Hand-over after the visit, for whoever picks this up

The customer makes duct cleaning equipment and sells it through dealers. They want a tethered tracked robot with a twin disc brush floor head. It sweeps dry dust from the floor of rectangular ventilation ducts and feeds it to their vacuum unit outside. They expect 100 a year.

**Where it works**
- Ducts from 400 mm wide and 200 mm high, up to 20 m from the opening, towing its own tether and vacuum hose.
- Sheet seams are everywhere, and there are steps of up to 20 mm right across the floor. Some ramps reach 30 degrees, and it must stay put there if the power is cut.
- The dust is fine and dry, so static must drain away.

**What it must do**
- Sweep a strip at least 340 mm wide in one pass, and drive at 10 m/min or more.
- Show the operator the way ahead and the floor behind.
- Be no longer than 600 mm with its head, to suit their transport case.
- Weigh no more than 25 kg, as one person lifts it into the duct.
- Bear 150 kg standing on it. People do step on these.
- Take 200 N wherever it is meant to rub along the duct's sides, for when it is hauled round a corner.

**What it connects to**
- Their control case supplies 24 V and is laid out for 70 W of track motors, with the brushes on top. The tether has a 12-pole plug for a 20 mm panel hole, and a separate strain cord.
- The vacuum unit has a 38 mm hose and pulls 0.1 bar.

**Dealers and money**
Dealers do the repairs with hand tools and keep only a few spares. Brushes, tracks, motors and cameras must each come out without stripping the machine. The customer can pay 4,000 euros a robot for parts and assembly, with any tooling paid off over the first 200.

# The design

**What the duct asks for**

I plan on 17.6 kg, or 173 N. A 30 degree ramp then takes 173 × sin 30 = 86 N, and I allow 20 N for the head's drag, so the tracks must push 106 N before any tow. On the flat the limit is grip. The head's weight and the push of its hose put about 25 N on the floor, which leaves 148 N on the tracks. At a friction of 0.6 they pull 89 N, of which some 70 N is left for hose and tether.

So weight is useful here, and 25 kg allows it. The four track side plates are 6 mm steel and weigh about 5.3 kg. Aluminium ones would save 3.5 kg but cost 20 N of that 70 N. Laser-cut steel is also the cheaper plate.

**Air in the middle, motors along the walls**

The suction pipe should run straight through the hull. Each track gearmotor is about 147 mm long and the hull is 144 mm wide inside, so one laid crosswise would block the pipe. Laid lengthwise along the walls, the two leave a 58 mm lane, which takes a 40 mm tube. The control board lies below.

The hull is four milled 6061 walls with a steel floor and deck. A folded tray would be cheaper, but each side wall also has to hold a shaft bearing, a seal and the gearmotor's pilot in line, which 18 mm of milled wall does in one piece.

**Driving a wheel that has to slide**

The end wheels must move to tension the tracks. A motor fixed on the rear wheel's axis would have to slide too, and would stand outside the sealed hull, which ends 20 mm ahead of that axis. Instead a toothed belt inside each track joins a fixed shaft to the rear wheel. The rear axle slides to tension this belt and the front axle to tension the track, each held by two M3 screws.

The motors are 35 W brushed units at 3600 rpm with 40:1 worm boxes, and the belt adds 31:17. That gives 49 rpm at the wheel. One turn moves the track 240 mm, so the speed is 11.8 m/min. At 45% worm efficiency each wheel gets 3 N m. On a 38.2 mm pitch radius that makes 157 N for both tracks, against the 106 N needed.

A planetary box would waste less but needs a brake to hold on a ramp. The worm's 2.9 degree lead locks by itself, and saves the brake and its wiring.

The shaft's flatted end floats in the gearmotor's hollow output, so belt pull goes to a 6903 bearing in the wall and an F6801 in the outer plate. Two stainless locators a side line these up.

That end reaches only 7 mm into the gearmotor, which can then slide off it in the 9 mm beside the air tube. With a reach of 24 mm the tube would have to come out first. At the peak of 3.3 N m the short flats bear up to 86 MPa, against a yield of about 200.

**Standing on it**

The deck is 4 mm steel over a 149 mm opening. If a foot loads only a 100 mm strip at midspan, the stress is 1470 × 149/4 ÷ (100 × 4²/6) = 205 MPa, against a yield of 235. Eight nylon road wheels on stainless axles carry the robot, at about 205 N each with the load midway between them.

**A head that follows the floor**

A head fixed to the chassis would lift its brushes at every seam. With 5 mm under the first road wheel and the last one on the floor 210 mm behind it, brushes 135 mm further ahead would rise by 8 mm. The head therefore hinges freely on an 8 mm pin, from 10 degrees down to 30 up, where hardened pins stop it. A lift motor would add cost and a fault, and the floor does that work for nothing.

The head rides on the 10 mm noses of its two brush discs. These set the tufts' bend whatever the chassis does. Two 7075 posts hang the carrier from the fork and can be set up to 6 mm higher as the tufts wear.

Each disc is driven at 300 rpm by a 10 W gearmotor with 15:1, which gives 0.25 N m at 80% efficiency. I expect the tufts to ask less than half of that. A sealed double-row bearing takes the knocks, and the motor's shaft floats in the hub.

**Getting over a 20 mm step**

The discs' cones climb only about 7 mm. An acetal shoe under the middle of the carrier reaches ahead of the discs, with ramps of 22 and 29 degrees up to 24.5 mm. Behind the ramps its sole holds the suction mouth 7 mm off the floor. The ring of air under the 39 mm flared mouth is then π × 39 × 7 = 860 mm², close to the 960 mm² of the 35 mm bore.

A wire-wound hose arches from the head to the hull, since 0.1 bar would flatten a plain one with its 0.7 mm wall. Barbs and clamps hold it.

**Rubbing along the sides**

Four 42 mm nylon rollers stand proud of everything rigid. The rear ones sit on arms that reach out over the tracks, and 200 N there tries to turn the arm about its screw. Two spring pins 16 mm apart take this: 200 × 76/16 = 0.95 kN on each, and the direct push adds 0.1. Such a pin shears at 5.6. The arm, 14 × 4 mm, bends at 200 × 74 ÷ (4 × 14²/6) = 113 MPa, against about 345 for annealed 420 steel. At the front, 200 N on one roller puts about 460 N on the nearer post. Taken as an 82 mm cantilever of 16 mm diameter, that is 94 MPa, against a yield of about 500.

**Made a hundred at a time**

Even the wheel halves reach only 800 a year, and moulds paid off over 200 robots would eat into the 4,000 euros. So nothing is tooled:
- Flat pieces are laser cut, then drilled or reamed where a fit matters.
- Round pieces are turned, and wheels and pulleys get their teeth milled.
- Walls, pivot blocks and fork are milled.

Each end wheel is two equal halves round a core, so one nylon piece serves eight places. One handle serves both sides, turned end for end. Bearings, belts, gearmotors, tufts and connectors are bought.

**Wires, pictures and static**

One board drives all four motors and senses their currents, so there are no encoders. One camera on each handle looks forward or back, with its own light ring. The brush leads leave through glands and loop over the pivot to inline plugs. The tether's screen earths the rear wall. A set screw ties the air tube to it. The bare walls and their screws lead on to the front hose port, and from there the hose's wire is meant to carry the earth on to the head.

**Building and mending**

The drive shafts go into the side walls first, then the walls are joined and the floor is fitted with its board. Leads are plugged in from above before the air tube and the deck go on. Track units, rollers and head follow.

For repairs:
- A brush disc comes off by three screws from below. Three more behind it free the brush motor, which lifts out once its can is unclamped and its lead unplugged.
- An outer plate slides off after six screws and two adjusters. With the inner front adjuster slackened, the track then comes off.
- The floor drops by eight screws to reach the board. A track gearmotor comes out the same way, once the outer plate on its side is off, the drive belt is slackened and its screws are undone from there. It first slides 7 mm inward, off the drive shaft, so the deck and the air tube can stay.
- A camera unplugs outside the hull.

**Check against the brief**

- 400 × 200 mm duct: met. It is 342 mm wide over the rollers and 151 mm high, or about 193 with the head fully raised at its highest post setting.
- Length 600 mm: met, 529.
- Sweep 340 mm: met, 377. The two brush circles leave about 3 mm between them, in line with the suction mouth.
- Speed 10 m/min: met, 11.8 at rated load.
- 30 degree ramp: missed in dust. The motors suffice, with 51 N left for the tow, and the worms lock. Climbing needs a grip of about 0.85, which I expect only in a clean duct. To be tested. At 0.6 the tracks pull 0.6 × (173 × cos 30 − 25) = 75 N, so magnets between the road wheels must press them down with a further (106 − 75) ÷ 0.6 = 52 N, and up to (157 − 75) ÷ 0.6 = 137 N with the tow. Without them the robot may also slide in dust when the power is cut, as its weight alone pulls 86 N down the ramp. They need steel ducts, which the customer must confirm. Their size and their gap to the floor have to be worked out, and their pull on thin sheet through the track is to be tested.
- Sheet seams: met up to 5 mm. Under the second road wheel such a seam takes 6.1 degrees of the head's droop with new brushes, and 9.3 with the posts at their highest. The lower stop allows 10, as at 7 worn brushes would lift for a moment. The head stands far enough forward for its motor cans to clear the tracks at 10.
- 20 mm steps: the shapes clear them, with 22.8 mm under the floor's screw heads. The push is to be tested. The brushes leave the floor while the chassis climbs, and a step that misses the shoe stops the discs above 7 mm.
- Towing over 20 m: to be tested.
- 24 V, 70 W and the tether: met for voltage, plug and cord, with a 12-pole socket and an eye bolt in the rear wall. The two track motors give 35 W each at the shaft but draw 2 × 1.9 × 24 = 91 W, so the customer must confirm what the case's 70 W stands for.
- 38 mm hose: met. Flow at 0.1 bar is to be tested.
- 150 kg: met for the deck. The handles stand 37 mm higher. A foot across both puts 735 × 78/4 ÷ (6 × 9²/6) = 177 MPa in each grip, against a yield of 276. All the weight on one would make 354, so the grip must be deeper unless its stiff ends are shown to relieve it. Someone standing on a corner can put 1.2 kN on one road wheel, and its small bearings are to be tested. Each takes 0.6 kN, about its static rating, and must be larger if it dents.
- 200 N on the rollers: met for arms, pins and posts. The pivot's bushes are to be tested.
- 25 kg: met, 17.6.
- Both views: met ahead, where the lens at 134 mm looks over the 99 mm motor can and sees the floor from about half a metre beyond the brushes. Behind, the left roller arm and the track cross the lower part of the picture, so the view of the floor is to be tested. If too little shows, the camera must sit higher.
- Static: the air tube is earthed. Anodising could break the head's earth, so the hull's walls, the hose ports, the brush carrier and the motor cans are bare aluminium. Posts and fork slide on each other and stay anodised, but their threads are tapped afterwards, so that the screws earth them. Plain nylon brushes and a plain acetal shoe would still charge, so tufts, discs and shoe are of conductive plastic, which costs more. The path from the tufts to the tether's screen is to be measured.
- Repairs with hand tools: met. The track gearmotors take longest, with an outer plate and the floor off, but the deck and the air tube stay.
- 4,000 euros: not costed, and the parts must be priced before release. Laser-cut steel, worm boxes without brakes, repeated pieces and no moulds serve it.

**To do next**

The model below still lacks this change:
1. More grip on ramps, tried in dust. Holds up release.

design.py (build123d, millimetres) builds the pieces and their assembly, and ends with product, the parts list, where each made piece names the folder of its shop programs. Its other words: bodies: what moves as one, the first standing still; joins: how the copies of a body hold; joints: a tree, each at 0 in the pose drawn; stops: copies that meet at the end of a range; couples: gears, screws, belts and cables; rolls: how it runs on the floor; cables: drawn only; order: each copy with the way it comes from, and how far; show: about six seconds of the product at work; along: threaded on before the wire is fixed; slings: cloth or cord fast to two bodies; carries: the load of its use; yearly: how many are made in a year; spec: the ratings, loads, sizes and flows of such a product; drives: what moves each axis; tools: tool points with their payload. Part 1 of 3:

FILE: design.py
"""Tracked duct cleaning robot with the twin disc brush floor head. x runs to the rear; the left side is -y."""
import math
from functools import cache

from build123d import *


SIDES = (-1, 1)  # left, right
PITCH = {2: 0.4, 3: 0.5, 4: 0.7, 5: 0.8, 6: 1.0, 12: 1.5}
CLEAR = {2: 2.4, 3: 3.4, 4: 4.5, 5: 5.5, 6: 6.6}
COUNTERBORE = {4: (8, 4.5), 5: (10, 5.5)}
SINK = 2.24  # head of an ISO 10642 screw, in diameters
BEARINGS = {"6001": (12, 28, 8), "6903": (17, 30, 7), "6801": (12, 21, 5), "688": (8, 16, 5), "696": (6, 15, 5), "3901": (12, 24, 10)}
nylon_grip, bearing_grip, pin_grip, tuft_grip = 0.09, 0.01, 0.03, 0.1  # interference: a bearing in nylon, a bearing on or in metal, a dowel, a tuft
bearing_slip, drive_play = 0.01, 0.1  # play: an outer ring that slides into its seat, a motor's flats in what they drive
lead_in = 0.5

# Hull
hull_x, hull_length = 18, 236
hull_front, hull_rear = hull_x - hull_length / 2, hull_x + hull_length / 2
floor_z, floor_t, deck_t, deck_top = 25, 4, 4, 103
wall_bottom, wall_top = floor_z + floor_t, deck_top - deck_t
wall_y, wall_t, end_t, end_rebate = 72, 18, 12, 2.5
gasket_t, gasket_w, gasket_room = 2, 7, 1.4  # foam, squeezed 30% on a ledge inside the screws, so that floor and deck land on metal
end_half = wall_y + end_rebate
end_xs = (hull_front + end_t / 2, hull_rear - end_t / 2)
end_screw_zs, end_screw_depth = (52, 76), 11
deck_half, lid_side_y, lid_end_y, lid_depth = 83.5, 78, 66, 11
deck_notch_w, deck_notch_depth = 36, 0.5  # behind each hose port's flange, so that the coated deck drops in between the two
foot_xs = (115, 129)
deck_screws = [(x, s * lid_end_y) for x in end_xs for s in SIDES] + [(hull_x, s * lid_side_y) for s in SIDES]
floor_screws = deck_screws + [(foot_xs[0], s * lid_side_y) for s in SIDES]
foot_screws = [(x, s * lid_side_y) for s in SIDES for x in foot_xs]
camera_socket, brush_glands = (-52, 72), [(50, 48), (-50, 48)]  # across and up, on the outside of an end wall
socket_at, socket_d, socket_pitch, eye_at, flange_thread = (47, 56), 20, 23, (-46, 46), 8
earth_at, earth_screw_depth, terminal_t = (45, 86), 8, 0.8  # on the inside of the rear wall
board_x, board_size, board_t, board_inset, board_post = -41, (88, 124), 1.6, 5, 8
board_z = floor_z + board_post
board_holes = [(a * (board_size[0] / 2 - board_inset), b * (board_size[1] / 2 - board_inset)) for a in SIDES for b in SIDES]
plugs = {"power": (36, 19), "signal": (38, -1), "rear camera": (38, -19), "front camera": (-38, 0),
         "left track": (-37, -20), "right track": (-37, 20), "left brush": (-8, -21), "right brush": (-8, 21)}  # on the board, all in the 58 mm lane between the motors

# Suction path
duct_z, duct_d, duct_wall, duct_past = 74, 40, 1.5, 3.5
port_d, port_t, port_recess, port_circle = 60, 6, 4, 51
spigot_d, spigot_bore, spigot_length, inlet_length = 38, 35, 25, 20  # takes 38 mm suction hose
barb_d, barb_length, barb_ramp = 39.2, 5, 3  # the hose is 1.2 wider on it than in the clamp behind it, and can't pull through
port_screws = [(port_circle / 2 * math.cos(math.radians(a)), port_circle / 2 * math.sin(math.radians(a))) for a in range(45, 360, 90)]
port_ring_d, port_ring_depth = 44.8, 1.6  # an O-ring 39 x 2 grips the tube and is squeezed 20% against the wall
hose_wall, hose_bend, rib_d, rib_pitches, band_w = 0.7, 36, 2.4, (7.8, 5.5), 9  # the wire's pitch along the middle of the bend and of the run, as the hose lies
hose_d, band_back = spigot_d + 2 * hose_wall, barb_length + 1 + band_w  # band_back: from a spigot's tip to its clamp's far edge
cuff_d, cuff_mouth_d, cuff_length = 44, 50, 45

# Track unit
plate_t, plate_gap = 6, 48
inner_y = wall_y + wall_t
outer_y = inner_y + plate_t + plate_gap
track_y = outer_y - plate_gap / 2
axle_x, axle_z = 155.8, 65
nose_x, nose_r, nose_flat, chin_x, chin_r, plate_bottom, plate_top, shoulder_x = 152, 30, 181.8, 111, 10, 12.5, 103, 123
slot_x, slot_length, keyhole_x, keyhole_d = 143, 42, -124, 9.5  # the front axle sets from 15 inward to 2.7 outward of where it stands, and the slot's end stops it there
stub_d, stub_flats, axle_play = 9, 6.5, 0.1  # the flats clock an end axle in its slots
adjuster_y = plate_gap / 2 + plate_t / 2
road_z, road_pitch, road_first = 20.5, 70, -101
road_xs = [road_first + k * road_pitch for k in range(4)]
standoffs = [(-56, 76), (30, 76)]
plate_screws = [(x, road_z) for x in road_xs] + standoffs
locators, locator_d, locator_depth = [(-75, 59), (20, 55)], 6, 6  # behind the cover panel
panel_at, panel_size, panel_t = (-9, 48), (148, 38), 0.8
handle_screw_u, handle_screw_z = 50, 91
mount_screws = [(-66, 45), (95, 45)] + [(hull_x + s * handle_screw_u, handle_screw_z) for s in SIDES]
wheel_w, flange_d, flange_t, core_w, pilot_h, wheel_circle = 46, 80, 3, 16, 3, 36
half_w = (wheel_w - core_w) / 2
wheel_seat, wheel_bore = BEARINGS["6001"][1] - nylon_grip, 22
pilot_d = wheel_seat - 0.06  # a wheel's core centres both halves by their bearing seats
road_d, road_tread, road_waist_d, road_flange_d, rod_d, rod_thread = 30.6, 15, 23, 34, 10, 10  # the flanges stay 3.5 off the floor, above the back of a track with no cleats left
road_shim_t = (plate_gap - wheel_w) / 2  # between each road bearing's inner ring and its plate
road_end_room = 0.2  # behind each outer ring, which is pressed in flush, for the nylon to swell into
HTD8 = {"pitch": 8, "line": 0.69, "back": 2.2, "tooth": 2.5, "sunk": 0.8, "groove": 2.7, "tip": 0.8}  # line: from the pulley's rim to the cords
HTD5 = {"pitch": 5, "line": 0.57, "back": 1.7, "tooth": 1.5, "sunk": 0.5, "groove": 1.65, "tip": 0.45}
wheel_teeth, track_teeth, track_w, cleats, cleat_w, cleat_h = 30, 109, 38, 44, 10, 3
splice_x, splice_rivets, splice_pitch = -133, 4, 9
pulley_teeth, pinion_teeth, belt_teeth, belt_w = 31, 17, 68, 15  # the belt's lower run passes the rear road wheel by 3.9

# Track drive
drive_x, drive_z, worm_offset = 47, 55, 18
motor_screws = [(x, z) for x in (-35, 22) for z in (-12, 12)]
motor_pilot_d, motor_pilot_h, hollow_d, hollow_bore, hollow_flats, hollow_depth = 25, 4, 14, 10, 8, 34
seal_d, seal_t, shaft_end_d, key_w, key_length, key_depth, keyway_top = 20, 5, 12, 4, 12, 2.5, 7.8
shaft_y = inner_y - seal_t - BEARINGS["6903"][2]
tang_length, tang_root, bearing_flange_d, bearing_flange_t = 9, 1, 23, 1.1  # the tang reaches 7 into the gearmotor, which slides off it in the 9 beside the duct tube
wave_d, wave_bore, wave_fitted = 17.5, 12.5, 4  # 7 high when free and solid at 2: it takes up 0.6 either way in plate and shoulders, with 24 to 36 N on the bearings
sleeve_d, sleeve_seat_d, sleeve_seat_t = 14.8, 18, 2

# Handles and cameras
handle_foot, handle_grip, handle_top, handle_base, handle_rail, grip_t, handle_bottom = 79, 48, 140, 103, 106, 9, 84
window_foot, window_grip = 55, 39
tab_u, tab_top, clip_u, clip_z = 93, 120, 86, 112
camera_d, camera_length, camera_z, camera_clip_at, clip_t = 32, 29, 134, 16, 1
camera_y = inner_y + clip_t + camera_d / 2
camera_floor, camera_step, camera_room, camera_screw, camera_thread, window_d, window_t, window_z = 8, 20, 23.2, 8.2, 29, 27.5, 2, 21.6
module_room, lens_d, ring_z, ring_t, light_seal_d, light_seal_h = 21, 12, 17, 1.6, 16.2, 4.2
ring_pins, ring_pin_d = [(s * 1.27, camera_screw) for s in SIDES], 0.8  # a header by which the LED ring plugs into the module
bezel_t, bezel_bore, bezel_relief, grommet_hole, grommet_wall, wire_room, module_thread = 3, 23, 2, 6, 3, 12, 4.5

# Guide rollers
roller_d, roller_t, roller_bevel, roller_edge, spacer_h, spacer_d, collar_d, collar_h = 42, 10, (7, 1.5), 2, 10, 8.8, 14, 4.5
bracket_x, bracket_length, bracket_w, bracket_foot, bracket_h = 110, 48, 12, 7, 10  # to bear 200 N on the roller
arm_x, arm_screw_x, arm_t, arm_w, elbow_y, rear_roller = 134, 146, 4, 14, 72, (179, 146)
# Spring pins, which have no play, take what a roller turns: 200 N on it is 1.1 kN on a pin of the arm, which shears at 5.6, and 1.4 kN on one of the foot, which shears at 9.
arm_pin_d, arm_pin_bore, arm_pin_length, arm_pin_pitch = 4, 2.4, 12, 16  # one on each side of the arm's screw
foot_pin_d, foot_pin_bore, foot_pin_length, pin_sunk = 6, 4.5, 10, 0.5  # one round each screw of the foot, through foot and deck
arm_pin_xs = [arm_screw_x + s * arm_pin_pitch / 2 for s in SIDES]
arm_z = deck_top + bracket_h

# Tool pivot and fork
pivot_x, pivot_z, pivot_d, pivot_length, lift, droop = -122, 116, 8, 80, 30, 10
block_y, block_w, block_front, block_rear, block_top, heel_length, heel_h = 25, 20, -143, -76, 125, 12, 11
block_screw_xs, deck_screw_sunk = (end_xs[0], -82), 6  # M5 into the front wall, M4 through the deck's whole thickness
bush_d, bush_length, bush_flange_d, bush_flange_t = 11, 14, 15, 0.9
stop_r, stop_d, stop_length, stop_out, stop_slot_w, stop_slot_depth = 14, 6, 20, 6, 6.5, 5.5  # for a 700 N knock on the head
fork_t, fork_half, fork_tail, fork_root, fork_crotch, boss_r = 20, 24, 10, 24, 50, 17
post_x, post_y, post_d, post_top_d, post_top, post_screw_dz, post_thread = -217, 42, 16, 13, 140, 5, 16
post_play, post_rise, post_shank_d = 0.04, 6, 18  # the head can be set post_rise higher, where each shank's shoulder meets the fork
fork_bottom = pivot_z - fork_t / 2
plug_d, plug_along, plug_out, plug_in = 10, 38, 7, 5

# Floor head
head_x, brush_y, inlet_x, front_roller_y = -236, 95, -214, 150  # so that at full droop the cans clear a fully tensioned track by over 2.5
carrier_z, carrier_t, carrier_length, carrier_w = 18, 6, 320, 80  # to clear a fully tensioned track by over 5 at the highest setting
carrier_rear, bulge_y, bulge_r = -178, 20, 20  # the rear edge comes back to here between the tracks, round the inlet
carrier_top, carrier_front = carrier_z + carrier_t, head_x - carrier_w / 2
can_d, can_wall, can_top, can_lid_t, lid_spigot, slit_w, slit_length, can_band_w = 48, 2, 99, 3, 4, 2.5, 13, 12
seat_h, seat_floor, seat_hole, brush_motor_d, brush_motor_circle, brush_motor_thread, brush_motor_length = 20, 13.5, 20.5, 37, 31, 6, 54
hub_z, hub_d, hub_t, hub_shoulder_d, hub_circle, hub_relief_d, hub_mouth_d, brush_shaft_d, brush_flat = 9, 24, 8, 14, 18, 8, 7, 6, 2.5
bearing_sunk, circlip_t, circlip_groove_d, circlip_groove_w, hub_end = 2.5, 1, 11.5, 1.1, 1.4  # the groove of a DIN 471 circlip, and the hub above it
brush_bearing_z, brush_seat_d = carrier_top - bearing_sunk, BEARINGS["3901"][1] + bearing_slip
circlip_z = brush_bearing_z + BEARINGS["3901"][2]
disc_d, disc_t, glide_d, glide_h, disc_screw_z, disc_screw_room = 60, 17, 10, 7.5, 5.5, 6.5  # each disc ends below in a 17 degree cone, whose flat nose glides on the floor
tufts, tuft_d, tuft_root, tuft_tip, tuft_z, tuft_slope = 12, 4.5, 9, (13, 4), 10.5, 15
tuft_rows = {"Long tuft": (63, 10), "Short tuft": (42, 25)}  # free length, first angle

# Suction shoe under the carrier
sole_z, shoe_w, shoe_top, shoe_heel, shoe_rake, mouth_flare = 7, 56, 26, 8, (22, 5), 2
ramps = [(13, 22), (24.5, 29)]  # height reached and slope, so that a 22 mm step lifts the head
shoe_tip_w, shoe_tip_r = 14, 4
shoe_rear, shoe_play = carrier_rear + shoe_heel, 0.2
shoe_screws = [(inlet_x + x, s * y) for x, y in ((-30, 13), (26, 19)) for s in SIDES]
inlet_collar_d, inlet_collar_t, inlet_pilot_d = 46, 3, 40
lip_w, lip_t, lip_screw_y, lip_screw_z, strip_h, strip_t = 40, 2, 13, 21, 10, 1.5


# Helpers
def at(origin, z_dir=(0, 0, 1), x_dir=None):
    """A place whose z axis points along z_dir."""
    return Plane(origin, x_dir or ((0, 1, 0) if abs(z_dir[0]) > 0.99 else (1, 0, 0)), z_dir).location


def across(x, y, z, way, angle=0):
    """A place whose z axis points along way * y, turned by angle from +x toward +z."""
    return at((x, y, z), (0, way, 0), (math.cos(math.radians(angle)), 0, math.sin(math.radians(angle))))


def upright(y, side, thickness):
    """The place of a plate drawn in the robot's x and z, whose inner face lies y from the middle."""
    return across(0, side * y + thickness * (side > 0), 0, -1)


def polar(r, angle):
    return r * math.cos(math.radians(angle)), r * math.sin(math.radians(angle))


def circle_of(d, count, first=0):
    return [polar(d / 2, first + 360 * k / count) for k in range(count)]


def tapped(size, depth=None, pitch=None):
    """A tapped hole at each active location; a blind one is drilled three pitches deeper."""
    Hole(size / 2, depth)
    if depth:
        pitch = pitch or PITCH[size]
        Hole((size - pitch) / 2, depth + 3 * pitch)


def countersunk(size):
    CounterSinkHole(CLEAR[size] / 2, SINK * size / 2, counter_sink_angle=90)


def counterbored(size):
    CounterBoreHole(CLEAR[size] / 2, COUNTERBORE[size][0] / 2, COUNTERBORE[size][1])


def round_bar(d, z0, z1, mode=Mode.ADD):
    """A cylinder about the z axis."""
    with Locations((0, 0, z0)):
        Cylinder(d / 2, z1 - z0, align=(Align.CENTER, Align.CENTER, Align.MIN), mode=mode)


def bore(d, z0, z1):
    round_bar(d, z0, z1, Mode.SUBTRACT)


def block(x0, x1, y0, y1, z0, z1, mode=Mode.ADD):
    with Locations((x0, y0, z0)):
        Box(x1 - x0, y1 - y0, z1 - z0, align=Align.MIN, mode=mode)


def rims(part, *spots, centre=(0, 0)):
    """The circular edges of the given (diameter, z)."""
    return [e for e in part.edges().filter_by(GeomType.CIRCLE) for d, z in spots
            if abs(2 * e.radius - d) < 1e-4 and (e.arc_center - Vector(*centre, z)).length < 1e-4]


def tangents(circles):
    """For circles (x, y, r) in anticlockwise order: the outward direction of the tangent that leaves each."""
    return [math.degrees(math.atan2(y1 - y0, x1 - x0) - math.acos((r0 - r1) / math.hypot(x1 - x0, y1 - y0)))
            for (x0, y0, r0), (x1, y1, r1) in zip(circles, circles[1:] + circles[:1])]


def wrapped(circles, offset=0):
    """The face inside a band that is drawn tight round the circles."""
    ways = tangents(circles)
    on = lambda k, angle: Vector(*circles[k][:2]) + Vector(*polar(circles[k][2] + offset, angle))
    with BuildSketch() as face:
        with BuildLine():
            for k, way in enumerate(ways):
                ThreePointArc(on(k, ways[k - 1]), on(k, way - (way - ways[k - 1]) % 360 / 2), on(k, way))
                Line(on(k, way), on((k + 1) % len(circles), way))
        make_face()
    return face.sketch


def belt_legs(circles):
    """For each wheel of a belt: the direction where the belt meets it, the arc on it and the run after it."""
    ways = tangents(circles)
    return [(ways[k - 1], r * math.radians((ways[k] - ways[k - 1]) % 360), math.sqrt((x1 - x) ** 2 + (y1 - y) ** 2 - (r1 - r) ** 2))
            for k, ((x, y, r), (x1, y1, r1)) in enumerate(zip(circles, circles[1:] + circles[:1]))]


def belt_length(circles):
    return sum(arc + run for _, arc, run in belt_legs(circles))


def on_belt(circles, s, offset):
    """The point s along a belt's cords, and offset outside them."""
    s %= belt_length(circles)
    for (x, y, r), (way, arc, run) in zip(circles, belt_legs(circles)):
        if s <= arc + run + 1e-9:
            way += math.degrees(min(s, arc) / r)
            return Vector(x, y) + Vector(*polar(r + offset, way)) + Vector(*polar(max(s - arc, 0), way + 90))
        s -= arc + run


def tooth_angle(circles, teeth, k, start=0):
    """The direction of the belt tooth that lies in the middle of wheel k's arc."""
    legs, step = belt_legs(circles), belt_length(circles) / teeth
    before = sum(arc + run for _, arc, run in legs[:k])
    s = start + round((before + legs[k][1] / 2 - start) / step) * step
    return legs[k][0] + math.degrees((s - before) / circles[k][2])


def pitch_r(form, teeth):
    return teeth * form["pitch"] / (2 * math.pi)


def rim_d(form, teeth):
    return 2 * (pitch_r(form, teeth) - form["line"])


def pulley_outline(form, teeth):
    """An HTD pulley's outline, with a groove on +x."""
    with BuildSketch() as outline:
        Circle(rim_d(form, teeth) / 2)
        with PolarLocations(rim_d(form, teeth) / 2 - form["sunk"], teeth):
            Circle(form["groove"], mode=Mode.SUBTRACT)
        fillet([v for v in outline.vertices() if abs(v.Y) > 0.1], form["tip"])
    return outline.sketch


def belt_outline(circles, form, teeth, start=0):
    """An HTD belt as it lies round its wheels."""
    step = belt_length(circles) / teeth
    with BuildSketch() as outline:
        add(wrapped(circles, form["back"] - form["line"]))
        add(wrapped(circles, -form["line"]), mode=Mode.SUBTRACT)
        with Locations([on_belt(circles, start + k * step, -form["line"] - form["sunk"]) for k in range(teeth)]):
            Circle(form["tooth"])
    return outline.sketch


road_r = road_d / 2 + HTD8["line"]
track_path = [(axle_x, axle_z, pitch_r(HTD8, wheel_teeth)), (-axle_x, axle_z, pitch_r(HTD8, wheel_teeth)), (road_xs[0], road_z, road_r), (road_xs[-1], road_z, road_r)]
belt_path = [(axle_x, axle_z, pitch_r(HTD5, pulley_teeth)), (drive_x, drive_z, pitch_r(HTD5, pinion_teeth))]
wheel_angles = [tooth_angle(track_path, track_teeth, k) for k in (0, 1)]
belt_start = math.radians((wheel_angles[0] - belt_legs(belt_path)[0][0]) % (360 / pulley_teeth)) * belt_path[0][2]
pinion_angle = 90 + (tooth_angle(belt_path, belt_teeth, 1, belt_start) - 90) % (360 / pinion_teeth)
fork_arm = [(-fork_root, fork_half / 2, fork_half / 2), (post_x - pivot_x, post_y, boss_r)]
fork_edge_way = tangents(fork_arm)[0]
fork_clip = Vector(*fork_arm[0][:2]) + Vector(*polar(fork_half / 2 - plug_in, fork_edge_way)) + Vector(*polar(plug_along, fork_edge_way + 90))
stop_at = polar(stop_r, 180 - (lift - droop) / 2)
cleat_step, cleat_top = belt_length(track_path) / cleats, HTD8["back"] - HTD8["line"] + cleat_h
splice_cleats = sorted((on_belt(track_path, k * cleat_step, cleat_top) for k in range(cleats)), key=lambda p: (p - Vector(splice_x, plate_top)).length)[:2]
rivet_places = [at((p.X, p.Y, track_w / 2 + splice_pitch * (k - (splice_rivets - 1) / 2)), (0, 1, 0)) for p in splice_cleats for k in range(splice_rivets)]
sole = [(shoe_rear, sole_z + shoe_rake[1]), (shoe_rear - shoe_rake[0], sole_z), (head_x - disc_d / 2, sole_z)]  # from heel to tip; the ramp ends where the discs begin
for height, slope in ramps:
    sole.append((sole[-1][0] - (height - sole[-1][1]) / math.tan(math.radians(slope)), height))


def tuft_places(row):
    """Where the tufts of a row leave the brush disc's rim; they aim below the floor, which bends them up."""
    out, down = polar(1, tuft_slope)
    return [at((*polar(disc_d / 2, a), tuft_z), (*polar(out, a), -down), (*polar(1, a + 90), 0))
            for a in (tuft_rows[row][1] + 360 * k / tufts for k in range(tufts))]


def barbed_spigot(z0, z1):
    round_bar(spigot_d, z0, z1 - barb_length)
    round_bar(barb_d, z1 - barb_length, z1 - barb_ramp)
    with Locations((0, 0, z1 - barb_ramp)):
        Cone(barb_d / 2, spigot_d / 2 - lead_in, barb_ramp, align=(Align.CENTER, Align.CENTER, Align.MIN))


def two_flats(width, z0, z1):
    """Leaves width between two flats that face along y."""
    for y in (width / 2, -1.5 * width):
        block(-width, width, y, y + width, z0, z1, Mode.SUBTRACT)


def gasket_ledges(x0, x1):
    """Along a wall's upper and lower inner edge."""
    for z in (wall_bottom, wall_top - gasket_room):
        block(x0, x1, z, z + gasket_room, 0, end_rebate, Mode.SUBTRACT)


# Hull pieces
@cache
def make_side_wall_left():
    """Drawn in the robot's x and z."""
    rebate, seat = wall_t - plate_t, BEARINGS["6903"][1] + bearing_slip
    with BuildPart() as wall:
        block(hull_front, hull_rear, wall_bottom, wall_top, 0, wall_t)
        block(hull_front, hull_rear, handle_bottom, wall_top, rebate, wall_t, Mode.SUBTRACT)
        for x in end_xs:
            block(x - end_t / 2, x + end_t / 2, wall_bottom, wall_top, 0, end_rebate, Mode.SUBTRACT)
        gasket_ledges(hull_front, hull_rear)
        with Locations((drive_x, drive_z, wall_t)):
            CounterBoreHole(motor_pilot_d / 2, seat / 2, inner_y - shaft_y)
        chamfer(rims(wall, (seat, wall_t), (motor_pilot_d, 0), centre=(drive_x, drive_z)), lead_in)
        with Locations([(drive_x + x, drive_z + z, wall_t) for x, z in motor_screws] + [(x, z, wall_t) for x in end_xs for z in end_screw_zs]):
            counterbored(4)
        with Locations([(x, z, wall_t) for x, z in standoffs]):  # room for the standoffs' screw heads
            Hole(COUNTERBORE[4][0] / 2, COUNTERBORE[4][1])
        with Locations([(x, z, wall_t) for x, z in mount_screws]):
            tapped(5)
        with Locations([(x, z, wall_t) for x, z in locators]):
            Hole(locator_d / 2, locator_depth + 1)
            Hole(locator_d / 2 - 0.1, locator_depth + 2)
        with Locations([at((x, wall_top, lid_side_y - wall_y), (0, 1, 0)) for x in (hull_x, *foot_xs)]):
            tapped(4, lid_depth)
        with Locations([at((x, wall_bottom, lid_side_y - wall_y), (0, -1, 0)) for x in (hull_x, foot_xs[0])]):
            tapped(4, lid_depth)
    return wall.part


def make_side_wall_right():
    with BuildPart() as wall:
        add(make_side_wall_left())
        mirror(about=Plane.XY, mode=Mode.REPLACE)
    return wall.part


@cache
def end_wall():
    """What front and rear wall share; their own z runs outward from the inner face."""
    with BuildPart() as wall:
        block(-end_half, end_half, wall_bottom, wall_top, 0, end_t)
        gasket_ledges(-end_half, end_half)
        with Locations((0, duct_z, end_t)):
            Hole(duct_d / 2 + 0.1)
        chamfer(rims(wall, (duct_d + 0.2, 0), centre=(0, duct_z)), lead_in)
        with Locations([(x, duct_z + z, end_t) for x, z in port_screws]):
            tapped(3, flange_thread)
        with Locations((*camera_socket, end_t)):  # M12 x 1.5 panel socket
            tapped(12)
        with Locations([at((s * end_half, z, end_t / 2), (s, 0, 0)) for s in SIDES for z in end_screw_zs]):
            tapped(4, end_screw_depth)
        with Locations([at((s * lid_end_y, z, end_t / 2), (0, way, 0)) for s in SIDES for z, way in ((wall_top, 1), (wall_bottom, -1))]):
            tapped(4, lid_depth)
    return wall.part


def make_front_wall():
    with BuildPart() as wall:
        add(end_wall())
        with Locations([(*spot, end_t) for spot in brush_glands]):
            tapped(12)
        with Locations([at((s * (block_y + block_w / 2), wall_top, end_t / 2), (0, 1, 0)) for s in SIDES]):
            tapped(5, lid_depth + 1)
    return wall.part


def make_rear_wall():
    with BuildPart() as wall:
        add(end_wall())
        with Locations((*socket_at, end_t)):  # WS20 flange socket
            Hole(socket_d / 2)
            with GridLocations(socket_pitch, socket_pitch, 2, 2):
                tapped(3, flange_thread)
        with Locations((*eye_at, end_t)):
            tapped(6)
        with Locations(at((*earth_at, 0), (0, 0, -1))):
            tapped(3, earth_screw_depth)
        with Locations(at((0, wall_top, end_t / 2), (0, 1, 0))):  # a set screw earths the duct tube
            Hole(4 / 2, wall_top - duct_z)
    return wall.part


def make_floor():
    """The service cover: it drops out between the track units and brings the board with it.."""
    with BuildPart() as floor:
        with BuildSketch():
            with Locations((hull_x, 0)):
                RectangleRounded(hull_length, 2 * deck_half, 2)
            with Locations(floor_screws):
                Circle(CLEAR[4] / 2, mode=Mode.SUBTRACT)
            with Locations([(board_x + x, y) for x, y in board_holes]):  # M3 clinch standoffs
                Circle(4.2 / 2, mode=Mode.SUBTRACT)
        extrude(amount=floor_t)
    return floor.part


def make_deck():
    with BuildPart() as deck:
        with BuildSketch():
            with Locations((hull_x, 0)):
                RectangleRounded(hull_length, 2 * deck_half, 2)
            with Locations((hull_front, 0), (hull_rear, 0)):
                Rectangle(2 * deck_notch_depth, deck_notch_w, mode=Mode.SUBTRACT)
            with Locations(deck_screws):
                Circle(CLEAR[4] / 2, mode=Mode.SUBTRACT)
            with Locations(foot_screws):
                Circle(foot_pin_d / 2, mode=Mode.SUBTRACT)
            with Locations([(block_screw_xs[0], s * (block_y + block_w / 2)) for s in SIDES]):
                Circle(CLEAR[5] / 2, mode=Mode.SUBTRACT)
        extrude(amount=deck_t)
        with Locations([(block_screw_xs[1], s * (block_y + block_w / 2), deck_t) for s in SIDES]):
            tapped(4)
    return deck.part


def make_gasket():
    """Self-adhesive, on the inner face of deck and floor.."""
    length, width = hull_length - 2 * (end_t - end_rebate) - 0.5, 2 * end_half - 0.5
    with BuildPart() as gasket:
        with BuildSketch():
            with Locations((hull_x, 0)):
                RectangleRounded(length, width, 0.5)
                RectangleRounded(length - 2 * gasket_w, width - 2 * gasket_w, 2, mode=Mode.SUBTRACT)
        extrude(amount=gasket_t)
    return gasket.part


def make_control_board():
    with BuildPart() as board:
        with BuildSketch():
            Rectangle(*board_size)
            with Locations(board_holes):
                Circle(3.2 / 2, mode=Mode.SUBTRACT)
        extrude(amount=board_t)
    return board.part


def make_duct_tube():
    with BuildPart() as tube:
        with BuildSketch():
            Circle(duct_d / 2)
            Circle(duct_d / 2 - duct_wall, mode=Mode.SUBTRACT)
        extrude(amount=hull_length + 2 * duct_past)
    return tube.part


def make_hose_port():
    top = port_t + spigot_length
    with BuildPart() as port:
        round_bar(port_d, 0, port_t)
        barbed_spigot(port_t, top)
        bore(spigot_bore, 0, top)
        bore(duct_d + 0.2, 0, port_recess)
        bore(port_ring_d, 0, port_ring_depth)
        chamfer(rims(port, (port_d, 0), (port_d, port_t)), lead_in)
        with Locations([(x, y, port_t) for x, y in port_screws]):
            countersunk(3)
    return port.part


# Track unit pieces
@cache
def plate_outline():
    """Both track plates, in the robot's x and z, with their tension slots and screw holes."""
    chin_z, nose_top = plate_bottom + chin_r, axle_z + nose_r
    with BuildSketch() as outline:
        add(wrapped([(nose_x, axle_z, nose_r), (-nose_x, axle_z, nose_r), (-chin_x, chin_z, chin_r), (chin_x, chin_z, chin_r)]))
        with Locations((0, nose_top)):
            Trapezoid(2 * shoulder_x + 8, plate_top - nose_top, 65, align=(Align.CENTER, Align.MIN))
        fillet([v for v in outline.vertices() if abs(v.Y - nose_top) < 0.1 and abs(v.X) < nose_x - 1], 8)
        fillet(outline.vertices().group_by(Axis.Y)[-1], 3)
        Rectangle(2 * nose_flat, 4 * plate_top, mode=Mode.INTERSECT)  # seats for the adjusters' heads
        with Locations([(s * slot_x, axle_z) for s in SIDES]):
            SlotOverall(slot_length, stub_flats + 0.3, mode=Mode.SUBTRACT)
        with Locations((keyhole_x, axle_z)):
            Circle(keyhole_d / 2, mode=Mode.SUBTRACT)
        with Locations(plate_screws):
            Circle(CLEAR[4] / 2, mode=Mode.SUBTRACT)
        with Locations(locators):
            Circle(locator_d / 2, mode=Mode.SUBTRACT)
    return outline.sketch


def adjuster_holes():
    with Locations([at((s * nose_flat, axle_z, plate_t / 2), (s, 0, 0)) for s in SIDES]):
        Hole(CLEAR[3] / 2, nose_flat - slot_x)


def make_outer_plate():
    seat = BEARINGS["6801"][1] - bearing_grip
    with BuildPart() as plate:
        extrude(plate_outline(), amount=plate_t)
        adjuster_holes()
        with Locations((drive_x, drive_z, plate_t)):  # F6801 bearing, behind the cover panel
            Hole(seat / 2)
        chamfer(rims(plate, (seat, 0), (seat, plate_t), centre=(drive_x, drive_z)), 0.3)
    return plate.part


def make_inner_plate():
    with BuildPart() as plate:
        extrude(plate_outline(), amount=plate_t)
        adjuster_holes()
        with Locations((drive_x, drive_z, plate_t)):  # keeps the shaft seal in the wall
            Hole(seal_d / 2 + 1.5)
        with Locations([(drive_x + x, drive_z + z, plate_t) for x, z in motor_screws]):  # the gearmotor's screws come out through these
            Hole(COUNTERBORE[4][0] / 2 + 0.5)
        with Locations([(x, z, plate_t) for x, z in mount_screws]):
            Hole(CLEAR[5] / 2)
    return plate.part


def make_cover_panel():
    with BuildPart() as panel:
        with BuildSketch():
            with Locations(panel_at):
                RectangleRounded(*panel_size, 1)
        extrude(amount=panel_t)
    return panel.part


def make_handle():
    """Its x runs from the hull's middle toward the camera's tab."""
    with BuildPart() as handle:
        with BuildSketch() as outline:
            Polygon((-handle_foot, handle_bottom), (tab_u, handle_bottom), (tab_u, tab_top), (handle_grip + 16, tab_top), (handle_grip, handle_top),
                    (-handle_grip, handle_top), (-handle_foot, handle_base), align=None)
            fillet(outline.vertices().group_by(Axis.Y)[-1], 10)
            fillet([v for v in outline.vertices() if v.Y < tab_top + 0.1], 3)
            with BuildSketch(mode=Mode.SUBTRACT) as window:
                Polygon((-window_foot, handle_rail), (window_foot, handle_rail), (window_grip, handle_top - grip_t), (-window_grip, handle_top - grip_t), align=None)
                fillet(window.vertices(), 3)
            with Locations([(s * handle_screw_u, handle_screw_z) for s in SIDES]):
                Circle(CLEAR[5] / 2, mode=Mode.SUBTRACT)
            with Locations((clip_u, clip_z)):
                Circle(CLEAR[4] / 2, mode=Mode.SUBTRACT)
        extrude(amount=plate_t)
    return handle.part


def make_wheel_half():
    """z runs from the flange's face toward the wheel's middle."""
    with BuildPart() as half:
        extrude(pulley_outline(HTD8, wheel_teeth), amount=half_w)
        round_bar(flange_d, 0, flange_t)
        bore(wheel_bore, 0, half_w)
        bore(wheel_seat, flange_t, half_w)
        chamfer(rims(half, (flange_d, 0), (wheel_seat, half_w)), lead_in)
        with Locations([at((x, y, 0), (0, 0, -1)) for x, y in circle_of(wheel_circle, 3)]):
            countersunk(4)
    return half.part


def wheel_core(outline):
    with BuildPart() as core:
        extrude(outline, amount=core_w)
        round_bar(pilot_d, -pilot_h, core_w + pilot_h)
        bore(wheel_bore, -pilot_h, core_w + pilot_h)
        chamfer(rims(core, (pilot_d, -pilot_h), (pilot_d, core_w + pilot_h)), lead_in)
        with Locations([(x, y, core_w) for x, y in circle_of(wheel_circle, 6)]):
            tapped(4)
    return core.part


def make_wheel_pulley():
    return wheel_core(pulley_outline(HTD5, pulley_teeth))


def make_idler_spacer():
    with BuildSketch() as outline:
        Circle(wheel_circle / 2 + 5.5)
    return wheel_core(outline.sketch)


def make_end_axle():
    d, width = BEARINGS["6001"][0] + bearing_grip, BEARINGS["6001"][2]
    collar, shoulder, end = wheel_w / 2 - flange_t - width, plate_gap / 2 - axle_play, plate_gap / 2 + plate_t
    with BuildPart() as axle:
        round_bar(stub_d, -end, end)
        round_bar(d, -shoulder, shoulder)
        round_bar(BEARINGS["6001"][0] + 3, -collar, collar)
        chamfer(rims(axle, *[(stub_d, s * end) for s in SIDES], *[(d, s * shoulder) for s in SIDES]), 0.3)
        two_flats(stub_flats, -end, -shoulder)
        two_flats(stub_flats, shoulder, end)
        with Locations([at((stub_d / 2, 0, s * adjuster_y), (1, 0, 0)) for s in SIDES]):
            tapped(3)
    return axle.part


def make_road_wheel():
    """Its tread runs in the track's smooth lane, and its waists clear the two rows of teeth."""
    _, seat, width = BEARINGS["688"]
    with BuildPart() as wheel:
        round_bar(road_waist_d, 0, wheel_w)
        round_bar(road_d, (wheel_w - road_tread) / 2, (wheel_w + road_tread) / 2)
        for z in (0, wheel_w - flange_t):
            round_bar(road_flange_d, z, z + flange_t)
        bore(seat - 3, 0, wheel_w)
        seat_depth = width + road_end_room
        for z in (0, wheel_w - seat_depth):
            bore(seat - nylon_grip, z, z + seat_depth)
        chamfer(rims(wheel, *[(d, z) for d in (road_flange_d, seat - nylon_grip) for z in (0, wheel_w)]), 0.4)
    return wheel.part


def rod_ends():
    with Locations(at((0, 0, plate_gap)), at((0, 0, 0), (0, 0, -1))):
        tapped(4, rod_thread)


def make_road_axle():
    d, width = BEARINGS["688"][0] + bearing_grip / 2, BEARINGS["688"][2]
    journal = (plate_gap - wheel_w) / 2 + width
    with BuildPart() as axle:
        round_bar(d, 0, plate_gap)
        round_bar(rod_d, journal, plate_gap - journal)
        chamfer(rims(axle, (d, 0), (d, plate_gap)), 0.3)
        rod_ends()
    return axle.part


def make_plate_standoff():
    with BuildPart() as standoff:
        round_bar(rod_d, 0, plate_gap)
        chamfer(rims(standoff, (rod_d, 0), (rod_d, plate_gap)), lead_in)
        rod_ends()
    return standoff.part


def make_plate_locator():
    """Two of them line up both plates with the side wall, and so the drive shaft's two bearings. z = 0 lies on the inner plate.."""
    d, low, high = locator_d - 0.02, -plate_t - locator_depth, plate_gap + plate_t - 0.5
    with BuildPart() as locator:
        round_bar(d, low, high)
        round_bar(rod_d, 0, plate_gap - 0.1)
        chamfer(rims(locator, (d, low), (d, high), (rod_d, 0), (rod_d, plate_gap - 0.1)), lead_in)
    return locator.part


def make_drive_shaft():
    """z runs outward from the wall bearing's inner face. The flatted tang floats in the gearmotor's hollow output and takes torque only.."""
    d, width = BEARINGS["6903"][0] + bearing_grip, BEARINGS["6903"][2]
    end_d, tang_d = shaft_end_d - 0.02, hollow_bore - drive_play  # the outer plate slides off with its bearing
    shoulder, end = track_y - core_w / 2 - shaft_y, outer_y + BEARINGS["6801"][2] - shaft_y
    with BuildPart() as shaft:
        round_bar(tang_d, -tang_length, 0)
        round_bar(d, 0, width)
        round_bar(seal_d, width, shoulder)
        round_bar(end_d, shoulder, end)
        chamfer(rims(shaft, (tang_d, -tang_length), (d, 0), (seal_d, width), (seal_d, shoulder), (end_d, end)), lead_in)
        two_flats(hollow_flats - drive_play, -tang_length, -tang_root)
        with BuildSketch(Plane((0, shaft_end_d / 2, track_y - shaft_y), (0, 0, 1), (0, 1, 0))):  # DIN 6885 key 4 x 4
            SlotOverall(key_length, key_w)
        extrude(amount=-key_depth, mode=Mode.SUBTRACT)
    return shaft.part


def make_pinion():
    with BuildPart() as pinion:
        extrude(pulley_outline(HTD5, pinion_teeth), amount=core_w)
        bore(shaft_end_d + 0.02, 0, core_w)
        chamfer(rims(pinion, (shaft_end_d + 0.02, 0), (shaft_end_d + 0.02, core_w)), 0.3)
        block(0, keyway_top, -key_w / 2, key_w / 2, 0, core_w, Mode.SUBTRACT)  # DIN 6885 keyway
    return pinion.part


def make_pinion_sleeve():
    """It slides on the shaft, and passes the wave spring's push to the plate bearing's inner ring, which slides too.."""
    length = (plate_gap - core_w) / 2 - bearing_flange_t - wave_fitted
    with BuildPart() as sleeve:
        round_bar(sleeve_seat_d, 0, sleeve_seat_t)
        round_bar(sleeve_d, sleeve_seat_t, length)
        bore(shaft_end_d + 0.1, 0, length)
        chamfer(rims(sleeve, (sleeve_seat_d, 0), (sleeve_d, length)), 0.3)
    return sleeve.part


# Guide roller pieces
def make_guide_roller():
    (_, seat, width), r, (run, drop) = BEARINGS["696"], roller_d / 2, roller_bevel
    with BuildPart() as roller:
        with BuildSketch(Plane.XZ) as section:
            Polygon((0, 0), (r - run, 0), (r, drop), (r, roller_t - drop), (r - run, roller_t), (0, roller_t), align=None)
            fillet(section.vertices().group_by(Axis.X)[-1], roller_edge)
        revolve(axis=Axis.Z)
        bore(seat - 3, 0, roller_t)
        bore(seat - nylon_grip, roller_t - width, roller_t)
        chamfer(rims(roller, (seat - nylon_grip, roller_t)), 0.3)
    return roller.part


def make_roller_spacer():
    """Its collar keeps the roller from dropping off the bearing."""
    with BuildPart() as spacer:
        round_bar(collar_d, 0, collar_h)
        round_bar(spacer_d, collar_h, spacer_h)
        bore(6.1, 0, spacer_h)
        chamfer(rims(spacer, (collar_d, 0), (spacer_d, spacer_h)), 0.3)
    return spacer.part


def make_roller_bracket():
    """x as in the robot."""
    with BuildPart() as bracket:
        block(bracket_x, bracket_x + bracket_length, -bracket_w / 2, bracket_w / 2, 0, bracket_h)
        fillet(bracket.edges().filter_by(Axis.Z), 3)
        block(bracket_x, arm_x, -bracket_w, bracket_w, bracket_foot, bracket_h, Mode.SUBTRACT)
        with Locations([(x, 0, bracket_foot) for x in foot_xs]):
            Hole(foot_pin_d / 2)
        with Locations([(x, 0, bracket_h) for x in arm_pin_xs]):
            Hole(arm_pin_d / 2)
        with Locations((arm_screw_x, 0, bracket_h)):
            tapped(6)
    return bracket.part


def make_roller_arm():
    """The right arm in the robot's x and y; turned over, it is the left one."""
    r, (x, y) = arm_w / 2, rear_roller
    with BuildPart() as arm:
        with BuildSketch() as outline:
            Polygon((arm_x, lid_side_y - r), (x + r, elbow_y - r), (x + r, y + r), (x - r, y + r), (x - r, elbow_y + r + 2),
                    (arm_pin_xs[1], lid_side_y + r), (arm_x, lid_side_y + r), align=None)
            fillet(outline.vertices(), 4)
            with Locations((arm_screw_x, lid_side_y)):
                Circle(CLEAR[6] / 2, mode=Mode.SUBTRACT)
            with Locations([(pin, lid_side_y) for pin in arm_pin_xs]):
                Circle(arm_pin_d / 2, mode=Mode.SUBTRACT)
            with Locations(rear_roller):
                Circle(6.2 / 2, mode=Mode.SUBTRACT)
        extrude(amount=arm_t)
    return arm.part


# Camera pieces
def make_camera_can():
    """z runs the way the camera looks."""
    with BuildPart() as can:
        round_bar(camera_d, 0, camera_length)
        bore(grommet_hole, 0, camera_length)
        bore(wire_room, grommet_wall, camera_length)
        bore(module_room, camera_floor, camera_length)
        bore(camera_room, ring_z, camera_length)  # the LED ring lies on this shoulder and gives it its heat
        bore(camera_thread - 1.1, camera_step, camera_length)
        bore(camera_thread, camera_step + 2.5, camera_length)  # M29 x 1
        chamfer(rims(can, (camera_d, 0)), 1.5)
        with Locations([(s * camera_screw, 0, camera_floor) for s in SIDES]):
            tapped(2, module_thread)
    return can.part


def make_camera_bezel():
    """z = 0 lies on the can's rim."""
    nose = window_z + window_t - camera_length
    with BuildPart() as bezel:
        round_bar(camera_d, 0, bezel_t)
        round_bar(camera_thread - 1.4, nose, 0)
        round_bar(camera_thread, nose, -bezel_relief)  # M29 x 1
        bore(bezel_bore, nose, bezel_t)
        chamfer(rims(bezel, (camera_d, bezel_t), (bezel_bore, bezel_t), (camera_thread, nose)), 0.7)
    return bezel.part


def make_camera_window():
    with BuildPart() as window:
        round_bar(window_d, 0, window_t)
    return window.part


# Tool pivot pieces
@cache
def make_pivot_block_right():
    """Its origin is where the pivot's axis leaves the inner face."""
    front, rear, base, top, heel = block_front - pivot_x, block_rear - pivot_x, deck_top - pivot_z, block_top - pivot_z, hull_front - pivot_x
    with BuildPart() as bearer:
        block(front, rear, 0, block_w, base, top)
        fillet(bearer.edges().filter_by(Axis.Z), 2)
        block(heel - heel_length, heel, 0, block_w, base - heel_h, base)  # bears on the hull's front
        with Locations((block_screw_xs[0] - pivot_x, block_w / 2, top)):
            counterbored(5)
        with Locations((block_screw_xs[1] - pivot_x, block_w / 2, top)):
            CounterBoreHole(CLEAR[4] / 2, COUNTERBORE[4][0] / 2, deck_screw_sunk)
        with Locations(at((0, 0, 0), (0, -1, 0))):
            Hole(bush_d / 2, bush_length + 1)
            Hole(bush_d / 2 - 0.1, bush_length + 2)
        with Locations(at((stop_at[0], 0, stop_at[1]), (0, -1, 0))):
            Hole((stop_d - pin_grip) / 2, stop_length - stop_out)
            Hole(stop_d / 2 - 0.1, stop_length - stop_out + 1)
    return bearer.part


def make_pivot_block_left():
    with BuildPart() as bearer:
        add(make_pivot_block_right())
        mirror(about=Plane.XZ, mode=Mode.REPLACE)
    return bearer.part


def make_pivot_bush():
    """The fork shuts its flange in."""
    with BuildPart() as bush:
        round_bar(bush_flange_d, -bush_flange_t, 0)
        round_bar(bush_d + 0.06, 0, bush_length)
        bore(pivot_d + 0.15, -bush_flange_t, bush_length)
        chamfer(rims(bush, (bush_d + 0.06, bush_length), (pivot_d + 0.15, -bush_flange_t)), 0.3)
    return bush.part


def stop_slot():
    """The arc that a stop pin runs through while the head droops and lifts, in the robot's x and z about the pivot."""
    play = math.degrees((stop_slot_w - stop_d) / 2 / stop_r)
    with BuildSketch() as slot:
        with BuildLine(mode=Mode.PRIVATE):
            middle = CenterArc((0, 0), stop_r, 180 - (lift + droop) / 2 + play, lift + droop - 2 * play)
        SlotArc(middle, stop_slot_w)
    return slot.sketch


@cache
def fork_outline():
    with BuildSketch() as outline:
        with Locations((fork_tail, 0)):
            Rectangle(fork_tail + fork_root, 2 * fork_half, align=(Align.MAX, Align.CENTER))
        for s in SIDES:
            add(wrapped([(x, s * y, r) for x, y, r in fork_arm]))
        Rectangle(fork_crotch, fork_half, align=(Align.MAX, Align.CENTER))
        fillet([v for v in outline.vertices() if abs(v.X + fork_crotch) < 0.1], 8)
        fillet([v for v in outline.vertices() if abs(abs(v.Y) - fork_half) < 0.01 and v.X < 0], 15)
        fillet(outline.vertices().group_by(Axis.X)[-1], 2)
    return outline.sketch


def make_fork():
    """Its origin is the middle of the pivot."""
    with BuildPart() as fork:
        extrude(fork_outline(), amount=fork_t / 2, both=True)
        with Locations([at((post_x - pivot_x, s * post_y, -fork_t / 2), (0, 0, -1)) for s in SIDES]):
            CounterSinkHole(post_d / 2, post_d / 2 + lead_in, counter_sink_angle=90)
        with Locations([at((post_x - pivot_x, s * (post_y + boss_r), z), (0, s, 0)) for s in SIDES for z in (-post_screw_dz, post_screw_dz)]):
            Hole(5 / 2, boss_r)
        with Locations([(fork_clip.X, s * fork_clip.Y, fork_t / 2) for s in SIDES]):
            tapped(3, 8)
        with Locations(at((0, fork_half, 0), (0, 1, 0))):
            Hole((pivot_d - pin_grip) / 2)
        for y in (fork_half, stop_slot_depth - fork_half):
            extrude(across(0, y, 0, -1) * stop_slot(), amount=stop_slot_depth, dir=(0, -1, 0), mode=Mode.SUBTRACT)
    return fork.part


def make_post():
    """Its shoulder ends the head's height setting."""
    seat, shoulder, top = fork_bottom - post_rise - carrier_top, fork_bottom + fork_t - carrier_top, post_top - carrier_top
    with BuildPart() as post:
        round_bar(post_shank_d, 0, seat)
        round_bar(post_d - post_play, seat, shoulder)
        round_bar(post_top_d, shoulder, top)
        chamfer(rims(post, (post_shank_d, 0), (post_d - post_play, shoulder), (post_top_d, top)), lead_in)
        with Locations(at((0, 0, 0), (0, 0, -1))):
            tapped(6, post_thread)
    return post.part


# Floor head pieces
def make_brush_carrier():
    """Its origin lies midway between the brushes."""
    r, end, bulge = carrier_w / 2, (carrier_length - carrier_w) / 2, carrier_rear - bulge_r - head_x
    with BuildPart() as carrier:
        with BuildSketch():
            add(wrapped([(0, -end, r), (bulge, -bulge_y, bulge_r), (bulge, bulge_y, bulge_r), (0, end, r)]))
            with Locations((inlet_x - head_x, 0)):
                Circle(inlet_pilot_d / 2 + 0.15, mode=Mode.SUBTRACT)
            with Locations([(0, s * brush_y) for s in SIDES]):
                Circle(seat_hole / 2, mode=Mode.SUBTRACT)
        extrude(amount=carrier_t)
        for s in SIDES:  # each brush's bearing stands in a recess, and centres its motor seat
            with Locations((0, s * brush_y, carrier_t)):
                Hole(brush_seat_d / 2, bearing_sunk)
            chamfer(rims(carrier, (brush_seat_d, carrier_t), centre=(0, s * brush_y)), 0.3)
        with Locations([(0, s * front_roller_y, carrier_t) for s in SIDES]):  # a thin nut locks each roller's screw
            tapped(6)
        with Locations([(x - head_x, y, carrier_t) for x, y in shoe_screws]):
            countersunk(4)
        with Locations([at((x, s * brush_y + y, 0), (0, 0, -1)) for s in SIDES for x, y in circle_of(brush_motor_circle, 3)]):
            countersunk(3)
        with Locations([at((post_x - head_x, s * post_y, 0), (0, 0, -1)) for s in SIDES]):
            countersunk(6)
    return carrier.part


def make_inlet_spigot():
    """z = 0 lies on the carrier's underside, where the shoe shuts its collar in."""
    top = carrier_t + inlet_length
    with BuildPart() as spigot:
        round_bar(inlet_collar_d, -inlet_collar_t, 0)
        round_bar(inlet_pilot_d, 0, carrier_t)
        barbed_spigot(carrier_t, top)
        bore(spigot_bore, -inlet_collar_t, top)
        chamfer(rims(spigot, (inlet_collar_d, -inlet_collar_t), (inlet_pilot_d, carrier_t)), lead_in)
    return spigot.part


@cache
def shoe_outline():
    tip_x, full_x = sole[-1][0], inlet_x - spigot_bore / 2
    with BuildSketch() as outline:
        half = [(tip_x, shoe_tip_w / 2), (full_x, shoe_w / 2), (shoe_rear, shoe_w / 2)]
        Polygon(*[(x, -y) for x, y in half], *half[::-1], align=None)
        fillet(outline.vertices(), shoe_tip_r)
    return outline.sketch

def make_suction_shoe():
    """In the robot's coordinates. Its ramp lifts the head over a step before the discs meet it, and its sole brings the suction mouth down to just above the tufts' tips.."""
    with BuildPart() as shoe:
        with BuildSketch(Plane.XZ):
            Polygon(*sole[::-1], (shoe_rear, shoe_top), (sole[-1][0], shoe_top), align=None)
        extrude(amount=shoe_w, both=True)
        extrude(shoe_outline(), amount=shoe_top, mode=Mode.INTERSECT)
        block(carrier_front - shoe_play, carrier_rear + shoe_play, -shoe_w, shoe_w, carrier_z, shoe_top, Mode.SUBTRACT)
        with Locations((inlet_x, 0, carrier_z)):
            CounterBoreHole(spigot_bore / 2, inlet_collar_d / 2 + 0.1, inlet_collar_t)
        chamfer(rims(shoe, (spigot_bore, sole_z), centre=(inlet_x, 0)), mouth_flare)
        with Locations([(x, y, carrier_z) for x, y in shoe_screws]):
            tapped(4)
        with Locations([at((shoe_rear, s * lip_screw_y, lip_screw_z), (1, 0, 0)) for s in SIDES]):
            Hole(3 / 2, shoe_heel)
    return shoe.part


def lip_blank(bottom, top, thickness):
    """In the robot's y and z."""
    with BuildPart() as blank:
        with BuildSketch():
            with Locations((0, (bottom + top) / 2)):
                RectangleRounded(lip_w, top - bottom, 1)
            with Locations([(s * lip_screw_y, lip_screw_z) for s in SIDES]):
                Circle(CLEAR[3] / 2, mode=Mode.SUBTRACT)
        extrude(amount=thickness)
    return blank.part


def make_dust_lip():
    """It closes the gap between the brushes down to the floor, and keeps the grit that they throw at the mouth.."""
    return lip_blank(0, shoe_top, lip_t)


def make_lip_strip():
    return lip_blank(shoe_top - strip_h, shoe_top, strip_t)


def make_motor_seat():
    """It holds the brush's bearing down on the carrier. The can slides over it, and the band clamp closes the can's slit skirt.."""
    d, depth = can_d - 2 * can_wall - 0.06, circlip_z - carrier_top + axle_play
    with BuildPart() as seat:
        round_bar(d, 0, seat_h)
        bore(seat_hole, 0, seat_h)
        bore(brush_motor_d + 0.1, seat_floor, seat_h)
        bore(brush_seat_d, 0, depth)
        chamfer(rims(seat, (d, seat_h), (brush_motor_d + 0.1, seat_h), (brush_seat_d, 0)), lead_in)
        with Locations([(x, y, seat_floor) for x, y in circle_of(brush_motor_circle, 3)]):
            Hole(CLEAR[3] / 2)
    return seat.part


def make_motor_can():
    length = can_top - can_lid_t - carrier_top
    with BuildPart() as can:
        round_bar(can_d, 0, length)
        bore(can_d - 2 * can_wall, 0, length)
        chamfer(rims(can, (can_d - 2 * can_wall, 0), (can_d - 2 * can_wall, length)), lead_in)
        with PolarLocations(can_d / 2, 4, 45):  # slits let the band clamp close the skirt
            Box(4 * can_wall, slit_w, 2 * slit_length, mode=Mode.SUBTRACT)
    return can.part


def make_can_lid():
    d = can_d - 2 * can_wall - 0.08  # room for the adhesive
    with BuildPart() as lid:
        round_bar(can_d, 0, can_lid_t)
        round_bar(d, -lid_spigot, 0)
        bore(d - 5, -lid_spigot, 0)
        bore(grommet_hole, 0, can_lid_t)
        chamfer(rims(lid, (can_d, can_lid_t), (d, -lid_spigot)), 0.8)
    return lid.part


def hub_bore():
    """The D that the gearmotor's shaft floats in."""
    with BuildSketch() as outline:
        Circle((brush_shaft_d + drive_play) / 2)
        with Locations((brush_flat + drive_play / 2, 0)):
            Rectangle(brush_shaft_d, brush_shaft_d, align=(Align.MIN, Align.CENTER), mode=Mode.SUBTRACT)
    return outline.sketch


def make_brush_hub():
    """Its shoulder and a circlip shut it in a double-row bearing, which takes every knock on the disc."""
    d, shoulder, groove = BEARINGS["3901"][0] + bearing_grip, brush_bearing_z - hub_z, circlip_z - hub_z
    top = groove + circlip_groove_w + hub_end
    with BuildPart() as hub:
        round_bar(hub_d, 0, hub_t)
        round_bar(hub_shoulder_d, hub_t, shoulder)
        round_bar(d, shoulder, groove)
        round_bar(circlip_groove_d, groove, top - hub_end)
        round_bar(d, top - hub_end, top)
        chamfer(rims(hub, (hub_d, 0), (d, top)), 0.3)
        bore(hub_relief_d, 0, hub_t)
        with Locations((0, 0, top)):
            CounterSinkHole(brush_flat, hub_mouth_d / 2, counter_sink_angle=90)
        extrude(hub_bore(), amount=top, mode=Mode.SUBTRACT)
        with Locations([(x, y, hub_t) for x, y in circle_of(hub_circle, 3, 60)]):
            tapped(3)
    return hub.part


def brush_disc_blank():
    with BuildPart() as disc:
        Cone(glide_d / 2, disc_d / 2, glide_h, align=(Align.CENTER, Align.CENTER, Align.MIN))
        round_bar(disc_d, glide_h, disc_t)
        bore(hub_d + 0.1, hub_z, disc_t)
        chamfer(rims(disc, (disc_d, disc_t), (hub_d + 0.1, disc_t)), lead_in)
    return disc.part


def make_brush_disc():
    """The head rides on the noses of its two discs, which keep the tufts' bend and the suction gap whatever the chassis does."""
    with BuildPart() as disc:
        add(brush_disc_blank())
        with Locations([at((x, y, 0), (0, 0, -1)) for x, y in circle_of(hub_circle, 3, 60)]):
            CounterBoreHole(CLEAR[3] / 2, disc_screw_room / 2, disc_screw_z)
        with Locations([place for row in tuft_rows for place in tuft_places(row)]):
            Hole(tuft_d / 2, tuft_root)
    return disc.part


# Bought pieces
def key_socket(across_flats, top, depth):
    with BuildSketch(Plane.XY.offset(top)) as socket:
        RegularPolygon(across_flats / 2, 6, major_radius=False)
    extrude(socket.sketch, amount=-depth, mode=Mode.SUBTRACT)


@cache
def cap_screw(size, length):
    """ISO 4762."""
    with BuildPart() as screw:
        round_bar(size, -length, 0)
        round_bar({2: 3.8, 3: 5.5, 4: 7, 5: 8.5}[size], 0, size)
        key_socket({2: 1.5, 3: 2.5, 4: 3, 5: 4}[size], size, size / 2)
    return screw.part


@cache
def button_screw(size, length):
    """ISO 7380."""
    head, height = {3: 5.7, 4: 7.6, 6: 10.5}[size], 0.55 * size
    with BuildPart() as screw:
        with BuildSketch(Plane.XZ):
            with BuildLine():
                Polyline((0.4 * size, height), (0, height), (0, -length), (size / 2, -length), (size / 2, 0), (head / 2, 0), (head / 2, 0.15 * height))
                RadiusArc((head / 2, 0.15 * height), (0.4 * size, height), -head / 2)
            make_face()
        revolve(axis=Axis.Z)
        key_socket({3: 2, 4: 2.5, 6: 4}[size], height, size / 3)
    return screw.part


@cache
def sunk_screw(size, length):
    """ISO 10642."""
    head = SINK * size / 2
    with BuildPart() as screw:
        with BuildSketch(Plane.XZ):
            Polygon((0, 0), (0, -length), (size / 2, -length), (size / 2, size / 2 - head), (head, 0), align=None)
        revolve(axis=Axis.Z)
        key_socket({3: 2, 4: 2.5, 6: 4}[size], 0, 0.44 * size)
    return screw.part


@cache
def set_screw(size, length):
    """ISO 4026."""
    with BuildPart() as screw:
        round_bar(size, -length, 0)
        chamfer(rims(screw, (size, -length)), 0.12 * size)
        key_socket(size / 2, 0, 2)
    return screw.part


@cache
def nut(size, across_flats, hexagon, height):
    with BuildPart() as part:
        with BuildSketch():
            RegularPolygon(across_flats / 2, 6, major_radius=False)
        extrude(amount=hexagon)
        round_bar(0.94 * across_flats, 0, height)
        bore(size, 0, height)
    return part.part


@cache
def dowel(d, length):
    """ISO 8734."""
    with BuildPart() as pin:
        round_bar(d, 0, length)
        chamfer(pin.edges().filter_by(GeomType.CIRCLE), d / 10)
    return pin.part


@cache
def spring_pin(d, hole, length):
    """ISO 8752 or ISO 13337, as it sits in its drilled hole, with its slot all but shut; free, it is 0.4 thicker."""
    with BuildPart() as pin:
        round_bar(d, 0, length)
        chamfer(pin.edges().filter_by(GeomType.CIRCLE), 0.4)
        bore(hole, 0, length)
        block(0, d, -0.2, 0.2, 0, length, Mode.SUBTRACT)
    return pin.part


@cache
def inner_ring(name):
    d, outside, width = BEARINGS[name]
    with BuildPart() as ring:
        round_bar(d + 0.32 * (outside - d), 0, width)
        bore(d, 0, width)
    return ring.part


@cache
def outer_ring(name):
    """With its seals."""
    d, outside, width = BEARINGS[name]
    with BuildPart() as ring:
        round_bar(outside, 0, width)
        bore(d + 0.32 * (outside - d) + 0.2, 0, width)
        for z in (0, width - 0.3):
            bore(outside - 0.32 * (outside - d), z, z + 0.3)
    return ring.part


def flanged_ring(name):
    with BuildPart() as ring:
        round_bar(bearing_flange_d, 0, bearing_flange_t)
        bore(BEARINGS[name][1] - 1, 0, bearing_flange_t)
        add(outer_ring(name))
    return ring.part


def o_ring(d, cord):
    with BuildPart() as ring:
        Torus((d + cord) / 2, cord / 2)
    return ring.part


@cache
def make_track_rivet():
    """Its head lies flush in a cleat of the track's splice."""
    with BuildPart() as rivet:
        round_bar(4.5, -0.8, 0)
        round_bar(2, -cleat_h - HTD8["back"] + 0.4, 0)
    return rivet.part


def make_track():
    back = HTD8["back"] - HTD8["line"]
    with BuildPart() as track:
        with BuildSketch():
            add(belt_outline(track_path, HTD8, track_teeth))
            for s in (k * cleat_step for k in range(cleats)):
                Polygon(on_belt(track_path, s - cleat_w / 2, back - 1), on_belt(track_path, s - cleat_w / 2 + 1, cleat_top),
                        on_belt(track_path, s + cleat_w / 2 - 1, cleat_top), on_belt(track_path, s + cleat_w / 2, back - 1), align=None)
        extrude(amount=track_w)
        extrude(Pos(0, 0, (track_w - core_w) / 2) * wrapped(track_path, -HTD8["line"]), amount=core_w, mode=Mode.SUBTRACT)  # the road wheels' lane
        with Locations(rivet_places):
            add(make_track_rivet(), mode=Mode.SUBTRACT)
    return track.part


def make_drive_belt():
    with BuildPart() as belt:
        extrude(belt_outline(belt_path, HTD5, belt_teeth, belt_start), amount=belt_w)
    return belt.part
